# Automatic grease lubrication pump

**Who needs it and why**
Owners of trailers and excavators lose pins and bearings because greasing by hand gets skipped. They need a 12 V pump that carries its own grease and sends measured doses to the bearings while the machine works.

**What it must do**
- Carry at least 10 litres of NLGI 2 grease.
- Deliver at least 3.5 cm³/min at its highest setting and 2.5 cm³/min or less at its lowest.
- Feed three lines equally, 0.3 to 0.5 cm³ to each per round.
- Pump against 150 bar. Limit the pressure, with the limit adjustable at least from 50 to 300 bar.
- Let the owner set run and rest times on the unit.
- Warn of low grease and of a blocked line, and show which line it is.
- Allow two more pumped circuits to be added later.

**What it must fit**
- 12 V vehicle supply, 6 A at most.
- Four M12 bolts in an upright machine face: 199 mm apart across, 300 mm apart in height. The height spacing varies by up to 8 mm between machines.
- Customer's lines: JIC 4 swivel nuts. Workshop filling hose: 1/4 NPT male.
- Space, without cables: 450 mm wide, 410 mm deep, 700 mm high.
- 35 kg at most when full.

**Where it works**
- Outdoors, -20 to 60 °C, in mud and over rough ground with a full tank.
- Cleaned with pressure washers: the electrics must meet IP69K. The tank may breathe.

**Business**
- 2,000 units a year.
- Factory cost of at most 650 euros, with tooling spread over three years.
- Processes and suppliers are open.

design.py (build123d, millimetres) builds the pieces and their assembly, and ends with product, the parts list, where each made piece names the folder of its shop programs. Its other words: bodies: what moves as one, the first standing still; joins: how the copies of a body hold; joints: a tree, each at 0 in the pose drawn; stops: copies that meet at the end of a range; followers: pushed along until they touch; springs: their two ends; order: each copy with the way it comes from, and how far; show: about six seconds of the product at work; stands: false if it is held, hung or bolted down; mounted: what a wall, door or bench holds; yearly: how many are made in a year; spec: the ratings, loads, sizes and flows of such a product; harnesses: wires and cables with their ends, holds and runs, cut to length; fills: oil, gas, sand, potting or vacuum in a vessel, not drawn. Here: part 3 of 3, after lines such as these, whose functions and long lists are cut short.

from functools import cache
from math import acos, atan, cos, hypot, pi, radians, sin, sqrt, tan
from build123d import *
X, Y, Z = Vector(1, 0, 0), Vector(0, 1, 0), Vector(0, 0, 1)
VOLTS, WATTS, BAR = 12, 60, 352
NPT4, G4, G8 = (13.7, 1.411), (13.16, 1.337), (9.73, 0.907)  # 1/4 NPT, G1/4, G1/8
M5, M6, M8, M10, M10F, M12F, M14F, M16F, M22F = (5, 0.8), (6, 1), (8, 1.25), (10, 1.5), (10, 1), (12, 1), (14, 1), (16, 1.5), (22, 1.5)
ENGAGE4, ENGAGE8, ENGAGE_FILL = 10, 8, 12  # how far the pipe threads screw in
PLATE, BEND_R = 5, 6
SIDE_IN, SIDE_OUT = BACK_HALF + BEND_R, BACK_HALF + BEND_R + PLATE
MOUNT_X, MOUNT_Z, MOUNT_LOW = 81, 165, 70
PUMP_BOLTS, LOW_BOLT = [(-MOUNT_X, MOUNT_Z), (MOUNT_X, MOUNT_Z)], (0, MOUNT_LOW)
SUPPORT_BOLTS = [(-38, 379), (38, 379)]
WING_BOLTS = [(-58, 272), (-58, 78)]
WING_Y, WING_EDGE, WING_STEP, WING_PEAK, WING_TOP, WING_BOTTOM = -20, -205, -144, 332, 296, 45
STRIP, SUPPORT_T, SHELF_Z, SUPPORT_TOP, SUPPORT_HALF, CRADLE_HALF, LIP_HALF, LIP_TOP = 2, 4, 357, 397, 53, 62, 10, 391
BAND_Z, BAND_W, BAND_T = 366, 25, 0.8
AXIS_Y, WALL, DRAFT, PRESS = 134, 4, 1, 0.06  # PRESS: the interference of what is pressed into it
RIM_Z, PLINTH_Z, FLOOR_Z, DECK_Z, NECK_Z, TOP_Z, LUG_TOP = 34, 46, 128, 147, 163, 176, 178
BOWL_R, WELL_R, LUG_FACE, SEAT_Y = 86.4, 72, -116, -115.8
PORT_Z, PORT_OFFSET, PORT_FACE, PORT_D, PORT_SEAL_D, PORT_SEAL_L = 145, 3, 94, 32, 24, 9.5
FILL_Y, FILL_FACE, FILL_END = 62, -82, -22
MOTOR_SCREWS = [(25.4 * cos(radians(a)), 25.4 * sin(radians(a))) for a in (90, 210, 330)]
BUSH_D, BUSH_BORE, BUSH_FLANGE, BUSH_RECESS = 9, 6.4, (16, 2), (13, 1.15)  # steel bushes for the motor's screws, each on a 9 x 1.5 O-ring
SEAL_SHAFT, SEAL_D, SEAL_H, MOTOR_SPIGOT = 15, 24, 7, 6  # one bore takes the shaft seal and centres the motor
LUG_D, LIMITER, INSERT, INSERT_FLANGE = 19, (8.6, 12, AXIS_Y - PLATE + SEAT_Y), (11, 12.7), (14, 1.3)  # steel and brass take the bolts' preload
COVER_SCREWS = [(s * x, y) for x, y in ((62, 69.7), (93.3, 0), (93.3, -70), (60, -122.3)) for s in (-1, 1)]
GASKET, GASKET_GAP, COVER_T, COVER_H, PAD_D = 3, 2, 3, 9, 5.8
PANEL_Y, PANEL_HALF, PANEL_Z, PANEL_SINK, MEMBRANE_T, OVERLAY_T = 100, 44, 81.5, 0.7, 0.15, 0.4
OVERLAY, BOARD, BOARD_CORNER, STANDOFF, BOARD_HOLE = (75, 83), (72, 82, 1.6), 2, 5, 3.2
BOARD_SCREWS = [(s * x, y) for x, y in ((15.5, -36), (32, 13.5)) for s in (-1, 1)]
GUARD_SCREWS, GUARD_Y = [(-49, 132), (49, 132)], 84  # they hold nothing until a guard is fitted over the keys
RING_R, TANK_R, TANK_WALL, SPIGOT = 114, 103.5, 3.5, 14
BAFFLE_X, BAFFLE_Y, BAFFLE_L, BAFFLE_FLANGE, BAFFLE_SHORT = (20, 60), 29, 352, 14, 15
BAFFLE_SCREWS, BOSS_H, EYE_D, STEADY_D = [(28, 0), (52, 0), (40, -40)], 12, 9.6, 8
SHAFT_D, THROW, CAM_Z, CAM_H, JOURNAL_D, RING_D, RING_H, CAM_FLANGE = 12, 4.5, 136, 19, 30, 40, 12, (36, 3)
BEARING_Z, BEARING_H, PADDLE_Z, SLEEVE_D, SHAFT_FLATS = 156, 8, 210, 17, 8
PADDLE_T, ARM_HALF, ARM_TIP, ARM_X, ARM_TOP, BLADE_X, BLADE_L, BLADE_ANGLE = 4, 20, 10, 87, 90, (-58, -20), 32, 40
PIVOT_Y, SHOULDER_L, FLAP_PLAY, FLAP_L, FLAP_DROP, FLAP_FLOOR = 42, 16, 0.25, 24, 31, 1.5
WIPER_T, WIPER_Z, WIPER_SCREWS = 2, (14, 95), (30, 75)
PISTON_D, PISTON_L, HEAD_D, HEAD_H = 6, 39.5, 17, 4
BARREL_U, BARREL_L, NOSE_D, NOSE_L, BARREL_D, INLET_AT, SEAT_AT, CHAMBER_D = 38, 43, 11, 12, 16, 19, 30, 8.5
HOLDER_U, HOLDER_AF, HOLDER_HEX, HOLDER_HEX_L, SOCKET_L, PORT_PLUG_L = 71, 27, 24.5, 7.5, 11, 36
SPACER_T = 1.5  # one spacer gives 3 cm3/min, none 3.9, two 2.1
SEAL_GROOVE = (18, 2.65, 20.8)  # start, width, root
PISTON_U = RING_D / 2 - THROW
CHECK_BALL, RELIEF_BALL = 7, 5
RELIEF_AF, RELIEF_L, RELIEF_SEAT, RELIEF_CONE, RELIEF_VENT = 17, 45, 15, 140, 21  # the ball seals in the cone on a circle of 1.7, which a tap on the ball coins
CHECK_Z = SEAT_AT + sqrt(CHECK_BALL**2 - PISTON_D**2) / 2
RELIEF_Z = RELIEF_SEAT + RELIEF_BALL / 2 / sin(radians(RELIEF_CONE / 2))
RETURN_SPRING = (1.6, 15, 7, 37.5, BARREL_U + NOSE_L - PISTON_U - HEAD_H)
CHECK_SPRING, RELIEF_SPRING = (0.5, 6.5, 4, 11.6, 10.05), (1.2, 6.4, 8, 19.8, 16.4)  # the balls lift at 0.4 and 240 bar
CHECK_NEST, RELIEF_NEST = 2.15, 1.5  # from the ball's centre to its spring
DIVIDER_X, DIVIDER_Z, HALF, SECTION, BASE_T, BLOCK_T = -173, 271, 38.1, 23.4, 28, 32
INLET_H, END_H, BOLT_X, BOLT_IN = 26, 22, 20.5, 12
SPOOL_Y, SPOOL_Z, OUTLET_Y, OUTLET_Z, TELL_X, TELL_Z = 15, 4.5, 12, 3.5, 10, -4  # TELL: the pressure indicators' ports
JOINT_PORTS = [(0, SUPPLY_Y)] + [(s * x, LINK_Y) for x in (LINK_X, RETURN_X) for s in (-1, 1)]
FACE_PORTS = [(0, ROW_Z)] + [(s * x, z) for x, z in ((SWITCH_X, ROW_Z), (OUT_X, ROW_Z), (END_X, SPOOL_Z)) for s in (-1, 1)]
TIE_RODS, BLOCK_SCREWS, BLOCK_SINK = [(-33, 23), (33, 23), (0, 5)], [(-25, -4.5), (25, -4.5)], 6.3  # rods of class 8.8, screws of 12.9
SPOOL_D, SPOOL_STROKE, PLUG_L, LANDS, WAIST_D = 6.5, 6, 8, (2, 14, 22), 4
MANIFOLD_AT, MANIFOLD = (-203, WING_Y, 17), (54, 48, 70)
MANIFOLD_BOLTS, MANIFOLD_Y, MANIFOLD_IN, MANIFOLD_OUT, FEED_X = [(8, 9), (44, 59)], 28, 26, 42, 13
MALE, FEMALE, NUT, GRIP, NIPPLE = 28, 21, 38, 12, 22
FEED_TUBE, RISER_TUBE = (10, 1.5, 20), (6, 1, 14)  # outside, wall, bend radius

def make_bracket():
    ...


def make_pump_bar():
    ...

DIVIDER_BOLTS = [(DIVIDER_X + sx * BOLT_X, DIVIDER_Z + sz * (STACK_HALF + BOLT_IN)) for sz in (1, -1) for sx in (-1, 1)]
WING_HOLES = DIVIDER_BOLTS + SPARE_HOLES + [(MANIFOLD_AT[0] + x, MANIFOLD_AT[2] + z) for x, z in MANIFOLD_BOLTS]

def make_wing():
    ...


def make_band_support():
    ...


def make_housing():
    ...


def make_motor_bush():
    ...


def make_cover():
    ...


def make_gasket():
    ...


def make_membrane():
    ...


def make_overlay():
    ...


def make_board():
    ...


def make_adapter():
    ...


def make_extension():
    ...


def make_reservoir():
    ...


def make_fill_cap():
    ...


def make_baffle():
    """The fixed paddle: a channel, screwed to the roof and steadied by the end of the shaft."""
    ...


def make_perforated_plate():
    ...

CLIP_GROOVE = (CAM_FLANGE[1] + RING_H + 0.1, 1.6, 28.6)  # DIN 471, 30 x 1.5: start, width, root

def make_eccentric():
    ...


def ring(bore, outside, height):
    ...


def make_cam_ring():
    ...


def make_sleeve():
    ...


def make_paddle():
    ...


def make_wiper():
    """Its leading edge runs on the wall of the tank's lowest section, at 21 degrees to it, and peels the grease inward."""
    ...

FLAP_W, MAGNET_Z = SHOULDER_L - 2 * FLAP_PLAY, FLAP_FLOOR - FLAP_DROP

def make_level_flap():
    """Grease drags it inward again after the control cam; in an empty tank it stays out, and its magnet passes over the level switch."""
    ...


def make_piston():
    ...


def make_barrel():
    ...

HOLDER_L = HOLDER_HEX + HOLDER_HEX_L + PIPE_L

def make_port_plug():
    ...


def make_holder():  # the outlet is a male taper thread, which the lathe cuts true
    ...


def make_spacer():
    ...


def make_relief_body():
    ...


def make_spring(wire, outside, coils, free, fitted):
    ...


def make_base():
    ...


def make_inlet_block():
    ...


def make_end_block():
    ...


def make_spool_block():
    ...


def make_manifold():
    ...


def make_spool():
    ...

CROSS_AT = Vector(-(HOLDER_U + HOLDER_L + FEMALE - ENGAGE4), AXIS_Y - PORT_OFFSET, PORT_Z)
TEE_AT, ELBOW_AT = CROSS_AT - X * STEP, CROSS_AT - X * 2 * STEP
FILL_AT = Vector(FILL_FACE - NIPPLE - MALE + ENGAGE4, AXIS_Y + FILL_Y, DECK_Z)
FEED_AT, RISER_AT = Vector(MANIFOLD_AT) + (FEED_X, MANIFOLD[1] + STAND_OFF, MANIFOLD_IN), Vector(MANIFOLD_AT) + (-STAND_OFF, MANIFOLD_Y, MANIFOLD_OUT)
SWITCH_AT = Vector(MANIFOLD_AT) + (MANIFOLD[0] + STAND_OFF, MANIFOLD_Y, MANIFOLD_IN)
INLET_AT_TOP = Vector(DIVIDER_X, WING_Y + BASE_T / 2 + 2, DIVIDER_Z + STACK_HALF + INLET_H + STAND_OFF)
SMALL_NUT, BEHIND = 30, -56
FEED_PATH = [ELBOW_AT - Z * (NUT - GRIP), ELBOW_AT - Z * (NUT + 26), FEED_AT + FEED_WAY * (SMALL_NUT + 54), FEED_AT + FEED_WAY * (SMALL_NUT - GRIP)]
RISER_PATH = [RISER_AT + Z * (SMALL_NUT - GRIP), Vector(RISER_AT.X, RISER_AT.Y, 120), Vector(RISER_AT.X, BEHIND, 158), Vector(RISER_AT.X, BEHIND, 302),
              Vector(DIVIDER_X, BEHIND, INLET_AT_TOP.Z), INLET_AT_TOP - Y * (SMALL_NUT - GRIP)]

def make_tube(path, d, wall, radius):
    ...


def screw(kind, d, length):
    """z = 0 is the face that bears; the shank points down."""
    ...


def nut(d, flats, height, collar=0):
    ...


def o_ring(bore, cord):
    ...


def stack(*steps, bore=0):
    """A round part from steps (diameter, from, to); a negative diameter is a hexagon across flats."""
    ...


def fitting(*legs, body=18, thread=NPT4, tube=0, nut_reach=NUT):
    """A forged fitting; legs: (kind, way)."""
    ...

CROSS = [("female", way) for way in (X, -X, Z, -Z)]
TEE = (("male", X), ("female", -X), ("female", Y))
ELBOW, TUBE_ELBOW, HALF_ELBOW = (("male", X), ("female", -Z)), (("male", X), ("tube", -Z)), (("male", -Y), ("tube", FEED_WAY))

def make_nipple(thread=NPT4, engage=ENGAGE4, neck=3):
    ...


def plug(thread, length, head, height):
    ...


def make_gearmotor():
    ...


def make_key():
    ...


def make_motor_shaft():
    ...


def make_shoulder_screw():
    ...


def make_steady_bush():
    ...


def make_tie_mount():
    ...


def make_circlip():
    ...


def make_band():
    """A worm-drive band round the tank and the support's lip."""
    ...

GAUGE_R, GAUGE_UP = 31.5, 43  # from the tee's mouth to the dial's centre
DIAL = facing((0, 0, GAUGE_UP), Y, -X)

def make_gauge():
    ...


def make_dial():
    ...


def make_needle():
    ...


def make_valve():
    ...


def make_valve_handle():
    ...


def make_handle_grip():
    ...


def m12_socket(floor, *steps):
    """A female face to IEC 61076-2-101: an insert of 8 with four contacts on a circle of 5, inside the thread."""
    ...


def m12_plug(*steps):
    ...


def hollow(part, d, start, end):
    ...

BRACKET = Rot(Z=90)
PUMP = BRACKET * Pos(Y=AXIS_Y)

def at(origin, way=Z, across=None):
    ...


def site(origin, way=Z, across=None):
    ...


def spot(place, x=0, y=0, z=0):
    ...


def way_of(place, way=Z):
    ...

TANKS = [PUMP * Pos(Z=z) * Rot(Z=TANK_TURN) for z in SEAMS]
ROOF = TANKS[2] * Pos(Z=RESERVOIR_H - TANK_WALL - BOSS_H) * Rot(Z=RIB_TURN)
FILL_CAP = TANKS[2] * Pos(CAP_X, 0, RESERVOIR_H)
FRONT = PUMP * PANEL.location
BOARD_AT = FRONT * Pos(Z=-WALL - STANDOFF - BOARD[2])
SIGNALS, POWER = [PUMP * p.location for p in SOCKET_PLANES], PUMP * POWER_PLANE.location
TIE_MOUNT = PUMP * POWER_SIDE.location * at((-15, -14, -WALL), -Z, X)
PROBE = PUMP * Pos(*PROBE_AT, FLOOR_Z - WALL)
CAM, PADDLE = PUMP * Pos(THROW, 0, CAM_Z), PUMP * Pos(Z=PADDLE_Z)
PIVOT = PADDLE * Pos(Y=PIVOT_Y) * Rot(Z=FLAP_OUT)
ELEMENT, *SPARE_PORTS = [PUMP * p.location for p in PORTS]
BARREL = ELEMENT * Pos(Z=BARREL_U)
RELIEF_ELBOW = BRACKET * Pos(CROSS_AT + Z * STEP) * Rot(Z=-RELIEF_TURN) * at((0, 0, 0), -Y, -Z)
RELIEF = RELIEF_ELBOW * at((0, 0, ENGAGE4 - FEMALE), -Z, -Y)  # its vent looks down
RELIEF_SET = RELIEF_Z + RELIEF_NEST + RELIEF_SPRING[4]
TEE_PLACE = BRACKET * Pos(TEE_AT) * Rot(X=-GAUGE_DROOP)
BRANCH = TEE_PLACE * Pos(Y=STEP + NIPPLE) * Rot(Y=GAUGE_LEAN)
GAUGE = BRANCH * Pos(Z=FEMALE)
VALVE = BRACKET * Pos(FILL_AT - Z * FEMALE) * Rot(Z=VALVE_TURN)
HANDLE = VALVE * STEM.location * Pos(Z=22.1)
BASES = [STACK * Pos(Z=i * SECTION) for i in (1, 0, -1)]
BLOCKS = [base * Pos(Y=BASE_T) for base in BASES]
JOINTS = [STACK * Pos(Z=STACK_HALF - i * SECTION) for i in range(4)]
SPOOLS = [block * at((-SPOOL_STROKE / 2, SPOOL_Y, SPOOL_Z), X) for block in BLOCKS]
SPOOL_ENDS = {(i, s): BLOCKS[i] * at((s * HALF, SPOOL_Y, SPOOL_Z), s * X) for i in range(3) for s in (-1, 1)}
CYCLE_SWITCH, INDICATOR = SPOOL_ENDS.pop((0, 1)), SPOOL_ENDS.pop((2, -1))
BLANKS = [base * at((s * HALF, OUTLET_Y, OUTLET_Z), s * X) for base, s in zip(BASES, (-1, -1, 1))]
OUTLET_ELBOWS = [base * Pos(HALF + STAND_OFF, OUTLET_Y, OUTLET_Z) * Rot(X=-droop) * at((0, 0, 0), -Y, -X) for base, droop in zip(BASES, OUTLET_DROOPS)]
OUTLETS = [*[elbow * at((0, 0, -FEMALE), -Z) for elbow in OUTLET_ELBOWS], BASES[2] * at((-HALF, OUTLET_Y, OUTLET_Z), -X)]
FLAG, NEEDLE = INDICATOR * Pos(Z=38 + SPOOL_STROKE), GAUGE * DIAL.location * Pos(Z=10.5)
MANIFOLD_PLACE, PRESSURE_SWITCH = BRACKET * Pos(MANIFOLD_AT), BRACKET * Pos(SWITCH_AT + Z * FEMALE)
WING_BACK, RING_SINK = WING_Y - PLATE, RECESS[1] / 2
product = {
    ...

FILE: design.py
    "spec": {
        "volts": VOLTS, "watts": WATTS, "ip": 69, "size": [365, 405, 635], "grams": 30000,  # full of grease; the IP number is the housing's, as the tank is vented
        "work": [{"drive": "motor", "by": "motor", "out": "stroke", "travel": 2 * THROW, "newtons": round(BAR / 10 * pi / 4 * PISTON_D**2), "rated": 12000}],
        "loads": [{"in": copy, "bar": BAR} for copy in ("Element barrel-1", "Feed tube-1")],
        "flows": [{"of": "grease", "bar": BAR, "in": spot(BARREL, z=INLET_AT), "out": spot(ELEMENT, z=HOLDER_U + HOLDER_L - 2), "open": {"check": 2}, "shut": {"check": 0}, "bore": 1},
                  {"of": "grease", "bar": BAR, "in": spot(RELIEF, z=2), "out": spot(RELIEF, 0, 1.5 - RELIEF_AF / 2, RELIEF_VENT), "open": {"relief": 1}, "shut": {"relief": 0}, "bore": 0.5}],
        "mates": [["Signal socket-1", "M12 female", spot(SIGNALS[0], z=4), way_of(SIGNALS[0])], ["Element holder-1", "1/4 NPT"],
                  ["Divider base-1", "G1/8 port", spot(BLANKS[0]), way_of(BLANKS[0])]],
    },
    "stands": False,
    "mounted": ["Bracket-1"],
}

if __name__ == "__main__":
    bolt, washer, lock_nut = screw("hex", 8, 25), ring(8.4, 16, 1.6), nut(8, 13, 6.8, 2.4)
    washer6, lock_nut6, lock_nut5, thin_nut = ring(6.4, 12, 1.6), nut(6, 10, 5.2, 1.8), nut(5, 8, 4.7, 1.5), nut(12, 18, 6)
    extension, port_plug, base, block, spool = make_extension(), make_port_plug(), make_base(), make_spool_block(), make_spool()
    tee, elbow, small_elbow, nipple, motor_bush = fitting(*TEE), fitting(*ELBOW), fitting(*ELBOW, body=14, thread=G8), make_nipple(), make_motor_bush()
    riser_elbow = fitting(*TUBE_ELBOW, body=14, thread=G8, tube=RISER_TUBE[0], nut_reach=SMALL_NUT)
    small_ring, port_ring, tank_ring, pipe_plug = o_ring(3.5, 1.5), o_ring(20.5, 2), o_ring(213, 2), plug(G8, ENGAGE8, 14, 3)
    orange_plug = m12_plug((15, 0, 10), (13, 10, 28), (10, 28, 42))
    signal_socket = m12_socket(4, (12, -14, 0), (-17, 0, 3), (14.5, 3, 12))
    groove_at = SEAL_GROOVE[0] + SEAL_GROOVE[1] / 2
    assembly = Compound(children=[
        BRACKET * make_bracket(),  # Bracket-1
        site((0, 0, MOUNT_Z), Y, X) * make_pump_bar(),  # Pump bar-1
        BRACKET * make_wing(),  # Wing-1
        BRACKET * make_band_support(),  # Band support-1
        PUMP * Pos(Z=BAND_Z) * make_band(),  # Band-1
        *[site((x, SUPPORT_T, z), Y) * bolt for x, z in SUPPORT_BOLTS],  # Bracket bolt
        *[site((-SIDE_OUT - PLATE - 1.6, y, z), -X) * bolt for y, z in WING_BOLTS],  # Bracket bolt
        *[site((x, -PLATE, z), -Y) * washer for x, z in SUPPORT_BOLTS],  # Washer M8
        *[site((-SIDE_OUT - PLATE, y, z), -X) * washer for y, z in WING_BOLTS],  # Washer M8
        *[site((x, AXIS_Y + SEAT_Y, z), Y) * washer for x, z in PUMP_BOLTS],  # Washer M8
        site((0, -PLATE, MOUNT_LOW), -Y) * washer,  # Washer M8-7
        *[site((x, -PLATE - 1.6, z), -Y) * lock_nut for x, z in SUPPORT_BOLTS],  # Lock nut M8
        *[site((-SIDE_IN, y, z), X) * lock_nut for y, z in WING_BOLTS],  # Lock nut M8
        *[site((x, 0, z), -Y, Z) * lock_nut for x, z in PUMP_BOLTS],  # Lock nut M8
        *[site((x, AXIS_Y + SEAT_Y + 1.6, z), Y) * screw("hex", 8, 30) for x, z in PUMP_BOLTS],  # Pump bolt
        site((0, -PLATE - 1.6, MOUNT_LOW), -Y) * screw("hex", 8, 16),  # Short bolt-1

        PUMP * make_housing(),  # Housing-1
        site((0, 0, MOUNT_LOW), -Y) * stack((INSERT[0], -INSERT[1], 0), (INSERT_FLANGE[0], -INSERT_FLANGE[1], 0), bore=8),  # Insert-1
        *[site((x, PLATE, z), Y) * ring(*LIMITER) for x, z in PUMP_BOLTS],  # Limiter
        PUMP * Pos(Z=RIM_Z - GASKET_GAP) * make_cover(),  # Bottom cover-1
        PUMP * Pos(Z=RIM_Z - GASKET / 2 - GASKET_GAP / 2) * make_gasket(),  # Cover gasket-1
        *[PUMP * at((x, y, RIM_Z - GASKET_GAP - COVER_T), -Z) * screw("pan", 3.5, 16) for x, y in COVER_SCREWS],  # Cover screw
        *[PUMP * at((x, GUARD_Y, z), Y) * screw("pan", 2.9, 6.5) for x, z in GUARD_SCREWS],  # Guard screw
        FRONT * Pos(Z=-PANEL_SINK) * make_membrane(),  # Key membrane-1
        FRONT * Pos(Z=MEMBRANE_T - PANEL_SINK) * make_overlay(),  # Overlay-1
        BOARD_AT * make_board(),  # Control board-1
        *[BOARD_AT * Pos(x, y, BOARD[2]) * nut(3, 5.5, STANDOFF) for x, y in BOARD_SCREWS],  # Standoff
        *[BOARD_AT * at((x, y, 0), -Z) * nut(3, 5.5, 2.4, 1.6) for x, y in BOARD_SCREWS],  # Lock nut M3
        *[FRONT * Pos(x, y, -PANEL_SINK) * screw("sunk", 3, 16) for x, y in BOARD_SCREWS],  # Board screw
        *[place * signal_socket for place in SIGNALS],  # Signal socket
        *[place * at((0, 0, -WALL - 1), -Z) * thin_nut for place in SIGNALS],  # Thin nut M12
        SIGNALS[0] * Pos(Z=12) * m12_plug((15, 0, 8), (18, 8, 40), (12, 40, 48)),  # Black plug-1
        SIGNALS[1] * Pos(Z=12) * orange_plug,  # Orange plug-1
        POWER * hollow(stack((16, -15, 0), (-24, 0, 4), (21, 4, 14)), 16, 5, 14),  # Power socket-1
        POWER * at((0, 0, -WALL), -Z) * nut(16, 24, 8),  # Thin nut M16-1
        POWER * Pos(Z=14) * stack((16, -9, 0), (23, 0, 12), (19, 12, 30), (14, 30, 38)),  # Power plug-1
        TIE_MOUNT * make_tie_mount(),  # Tie mount-1
        PROBE * stack((8, -12, -5), (-17, -5, 0), (12, 0, 14), (10, 14, TOP_Z + 1 - FLOOR_Z + WALL)),  # Level switch-1
        PROBE * Pos(Z=WALL) * thin_nut,  # Thin nut M12-3

        PUMP * make_gearmotor(),  # Gearmotor-1
        PUMP * make_motor_shaft(),  # Motor shaft-1
        PUMP * Pos(Z=FLOOR_Z - SEAL_H) * ring(SEAL_SHAFT - 0.2, SEAL_D + 0.3, SEAL_H),  # Shaft seal-1
        *[PUMP * Pos(x, y, FLOOR_Z - BUSH_RECESS[1] / 2) * o_ring(BUSH_D, 1.5) for x, y in MOTOR_SCREWS],  # Bush O-ring
        *[PUMP * Pos(x, y, FLOOR_Z) * motor_bush for x, y in MOTOR_SCREWS],  # Motor bush
        *[PUMP * Pos(x, y, FLOOR_Z + BUSH_FLANGE[1]) * ring(6.2, 10, 1) for x, y in MOTOR_SCREWS],  # Motor seal washer
        *[PUMP * Pos(x, y, FLOOR_Z + BUSH_FLANGE[1] + 1) * screw("hex", 6, 16) for x, y in MOTOR_SCREWS],  # Motor screw
        PUMP * make_key(),  # Shaft key-1
        CAM * make_eccentric(),  # Eccentric-1
        CAM * Pos(Z=CAM_FLANGE[1] + 0.05) * make_cam_ring(),  # Cam ring-1
        CAM * Pos(Z=CLIP_GROOVE[0] + 0.05) * make_circlip(),  # Circlip-1
        PUMP * Pos(Z=CAM_Z + CAM_H) * ring(12.1, 17, 1),  # Shim-1
        PUMP * Pos(Z=BEARING_Z) * ring(12, 17.1, BEARING_H),  # Bearing inner-1
        PUMP * Pos(Z=BEARING_Z) * ring(17.3, 28, BEARING_H),  # Bearing outer-1
        PUMP * Pos(Z=TOP_Z) * make_perforated_plate(),  # Perforated plate-1
        PUMP * Pos(Z=BEARING_Z + BEARING_H) * make_sleeve(),  # Shaft sleeve-1
        PADDLE * make_paddle(),  # Stirring paddle-1
        PADDLE * Pos(Z=PADDLE_T) * ring(10.5, 20, 2),  # Washer M10-1
        PADDLE * Pos(Z=PADDLE_T + 2) * nut(10, 16, 8.4, 3),  # Paddle nut-1
        PADDLE * at((ARM_X + PADDLE_T, 0, 0), X, Y) * make_wiper(),  # Wiper-1
        *[PADDLE * at((ARM_X + PADDLE_T + WIPER_T, 0, z), X) * screw("button", 4, 12) for z in WIPER_SCREWS],  # Wiper screw
        *[PADDLE * at((ARM_X, 0, z), -X) * nut(4, 7, 3.2, 1.8) for z in WIPER_SCREWS],  # Lock nut M4
        PIVOT * Pos(Z=-FLAP_PLAY) * make_level_flap(),  # Level flap-1
        PIVOT * Pos(FLAP_L, 0, MAGNET_Z - FLAP_PLAY) * stack((6, 0, 5)),  # Magnet-1
        PIVOT * at((0, 0, 0), -Z) * make_shoulder_screw(),  # Flap screw-1
        PIVOT * Pos(Z=PADDLE_T) * lock_nut5,  # Lock nut M5-1

        PUMP * Pos(Z=TOP_Z + 0.75) * o_ring(173, 2),  # Neck O-ring-1
        PUMP * Pos(Z=NECK_Z) * make_adapter(),  # Adapter-1
        *[place * Pos(Z=SPIGOT + 0.75) * tank_ring for place in TANKS],  # Tank O-ring
        *[place * extension for place in TANKS[:2]],  # Tank extension
        TANKS[2] * make_reservoir(),  # Reservoir-1
        FILL_CAP * Pos(Z=0.75) * o_ring(36, 2),  # Cap O-ring-1
        FILL_CAP * make_fill_cap(),  # Fill cap-1
        ROOF * make_baffle(),  # Fixed paddle-1
        ROOF * Pos(Z=-BAFFLE_L) * make_steady_bush(),  # Steady bush-1
        *[ROOF * at((x, y, -STRIP), -Z) * screw("pan", 4.2, 13) for x, y in BAFFLE_SCREWS],  # Paddle screw

        ELEMENT * Pos(Z=PISTON_U) * make_piston(),  # Piston-1
        ELEMENT * Pos(Z=PISTON_U + HEAD_H) * make_spring(*RETURN_SPRING),  # Return spring-1
        BARREL * make_barrel(),  # Element barrel-1
        BARREL * Pos(Z=CHECK_Z) * Sphere(CHECK_BALL / 2),  # Check ball-1
        BARREL * Pos(Z=CHECK_Z + CHECK_NEST) * make_spring(*CHECK_SPRING),  # Check spring-1
        BARREL * Pos(Z=BARREL_L) * ring(8.2, 11.9, 1),  # Barrel seal washer-1
        ELEMENT * Pos(Z=HOLDER_U) * make_holder(),  # Element holder-1
        ELEMENT * Pos(Z=PORT_FACE) * make_spacer(),  # Stroke spacer-1
        ELEMENT * Pos(Z=HOLDER_U + groove_at) * port_ring,  # Port O-ring-1
        *[place * Pos(Z=HOLDER_U - SPACER_T) * port_plug for place in SPARE_PORTS],  # Port plug
        *[place * Pos(Z=HOLDER_U - SPACER_T + groove_at) * port_ring for place in SPARE_PORTS],  # Port O-ring

        BRACKET * Pos(CROSS_AT) * fitting(*CROSS),  # Cross-1
        site(CROSS_AT - Z * FEMALE, -Z) * stack((NPT4[0], -ENGAGE4, 3), (-16, 3, 26), (-13, 26, 30)),  # Rupture fitting-1
        RELIEF_ELBOW * elbow,  # Elbow-1
        RELIEF * make_relief_body(),  # Relief body-1
        RELIEF * Pos(Z=RELIEF_Z) * Sphere(RELIEF_BALL / 2),  # Relief ball-1
        RELIEF * Pos(Z=RELIEF_Z + RELIEF_NEST) * make_spring(*RELIEF_SPRING),  # Relief spring-1
        RELIEF * Pos(Z=RELIEF_SET + 20) * screw("set", 8, 20),  # Relief screw-1
        RELIEF * Pos(Z=RELIEF_L) * nut(8, 13, 4),  # Relief lock nut-1
        TEE_PLACE * tee,  # Tee-1
        TEE_PLACE * at(Y * FEMALE, Y) * nipple,  # Nipple-1
        BRANCH * at((0, 0, 0), -X, -Y) * tee,  # Tee-2
        BRANCH * at(Y * FEMALE, Y) * stack((NPT4[0], -ENGAGE4, 3), (15, 3, 14), (-19, 14, 23), (14, 23, 28), (16, 28, 54)),  # Test coupling-1
        GAUGE * make_gauge(),  # Gauge-1
        GAUGE * DIAL.location * Pos(Z=8) * make_dial(),  # Gauge dial-1
        NEEDLE * Rot(Z=225) * make_needle(),  # Gauge needle-1
        GAUGE * DIAL.location * stack((2 * GAUGE_R - 6, 14, 16)),  # Gauge window-1
        site((FILL_FACE, FILL_AT.Y, FILL_AT.Z), -X) * make_nipple(G4, ENGAGE_FILL, 0),  # Fill adapter-1
        BRACKET * Pos(FILL_AT) * elbow,  # Elbow-2
        VALVE * make_valve(),  # Fill valve-1
        HANDLE * make_valve_handle(),  # Valve handle-1
        HANDLE * make_handle_grip(),  # Valve grip-1
        VALVE * at((0, 0, -56), -Z) * stack((NPT4[0], -ENGAGE4, 7), (-19, 7, 15)),  # Fill plug-1
        BRACKET * Pos(ELBOW_AT) * fitting(*TUBE_ELBOW, tube=FEED_TUBE[0]),  # Feed elbow-1
        BRACKET * Pos(FEED_AT) * fitting(*HALF_ELBOW, thread=G8, tube=FEED_TUBE[0], nut_reach=SMALL_NUT),  # Feed connector-1
        BRACKET * make_tube(FEED_PATH, *FEED_TUBE),  # Feed tube-1
        site(RISER_AT, -Z, X) * riser_elbow,  # Riser elbow-1
        site(INLET_AT_TOP, Y, -Z) * riser_elbow,  # Riser elbow-2
        BRACKET * make_tube(RISER_PATH, *RISER_TUBE),  # Riser tube-1

        MANIFOLD_PLACE * make_manifold(),  # Manifold-1
        MANIFOLD_PLACE * at((MANIFOLD[0] / 2, MANIFOLD_Y, 0), -Z) * pipe_plug,  # Pipe plug-1
        site(SWITCH_AT, -Z, -X) * small_elbow,  # Switch elbow-1
        PRESSURE_SWITCH * stack((G8[0], -ENGAGE8, 0), (14, 0, 2), (-24, 2, 10), (27, 10, 38), (14, 38, 43), (12, 43, 50)),  # Pressure switch-1
        *[MANIFOLD_PLACE * at((x, MANIFOLD[1], z), Y) * screw("socket", 6, 65) for x, z in MANIFOLD_BOLTS],  # Manifold bolt

        JOINTS[0] * make_inlet_block(),  # Inlet block-1
        *[place * base for place in BASES],  # Divider base
        JOINTS[3] * make_end_block(),  # End block-1
        *[place * Pos(x, y, -RING_SINK) * small_ring for place in JOINTS for x, y in JOINT_PORTS],  # Divider O-ring
        *[place * at((x, -RING_SINK, z), Y) * small_ring for place in BLOCKS for x, z in FACE_PORTS],  # Divider O-ring
        *[JOINTS[0] * Pos(x, y, 10) * stack((5, -110, 0)) for x, y in TIE_RODS],  # Tie rod
        *[JOINTS[3] * at((x, y, -END_H), -Z) * lock_nut5 for x, y in TIE_RODS],  # Lock nut M5
        *[place * block for place in BLOCKS],  # Spool block
        *[place * spool for place in SPOOLS],  # Spool
        *[place * at((x, BLOCK_T - BLOCK_SINK, z), Y) * screw("socket", 6, 35) for place in BLOCKS for x, z in BLOCK_SCREWS],  # Block screw
        *[place * plug(M10F, PLUG_L, 14, 3) for place in SPOOL_ENDS.values()],  # Spool plug
        *[place * at((TELL_X, BLOCK_T, TELL_Z), Y) * pipe_plug for place in BLOCKS],  # Pipe plug
        *[place * pipe_plug for place in BLANKS],  # Pipe plug
        *[place * at((-TELL_X, BLOCK_T, TELL_Z), Y) * stack((G8[0], -ENGAGE8, 0), (-14, 0, 22), (11, 22, 28), (3, 28, 29)) for place in BLOCKS],  # Pressure indicator
        *[place * small_elbow for place in OUTLET_ELBOWS],  # Outlet elbow
        *[place * stack((G8[0], -ENGAGE8, 0), (-14, 0, 14), (9, 14, 17), (11.1, 17, 26), (8, 26, 30), bore=4) for place in OUTLETS],  # Outlet check valve
        CYCLE_SWITCH * m12_socket(34, (10, -PLUG_L, 0), (-22, 0, 20), (11, 20, 31), (-15, 31, 42)),  # Cycle switch-1
        CYCLE_SWITCH * Pos(Z=42) * orange_plug,  # Orange plug-2
        INDICATOR * stack((10, -PLUG_L, 0), (-14, 0, 12), (15, 12, 30), (-14, 30, 38), (5, 38, 48)),  # Cycle indicator-1
        INDICATOR * hollow(stack((14, 38, 49)), 11, 38, 48),  # Indicator cap-1
        FLAG * ring(5.2, 10, 4),  # Indicator flag-1
        *[site((x, WING_Y + BASE_T, z), Y) * screw("socket", 6, 50) for x, z in DIVIDER_BOLTS],  # Divider bolt
        *[site((x, WING_BACK, z), -Y) * washer6 for x, z in DIVIDER_BOLTS],  # Washer M6
        *[site((x, WING_BACK - 1.6, z), -Y) * lock_nut6 for x, z in DIVIDER_BOLTS],  # Lock nut M6
        *[site((x, WING_BACK, z), -Y) * lock_nut6 for x, z in WING_HOLES[-2:]],  # Lock nut M6
    ])
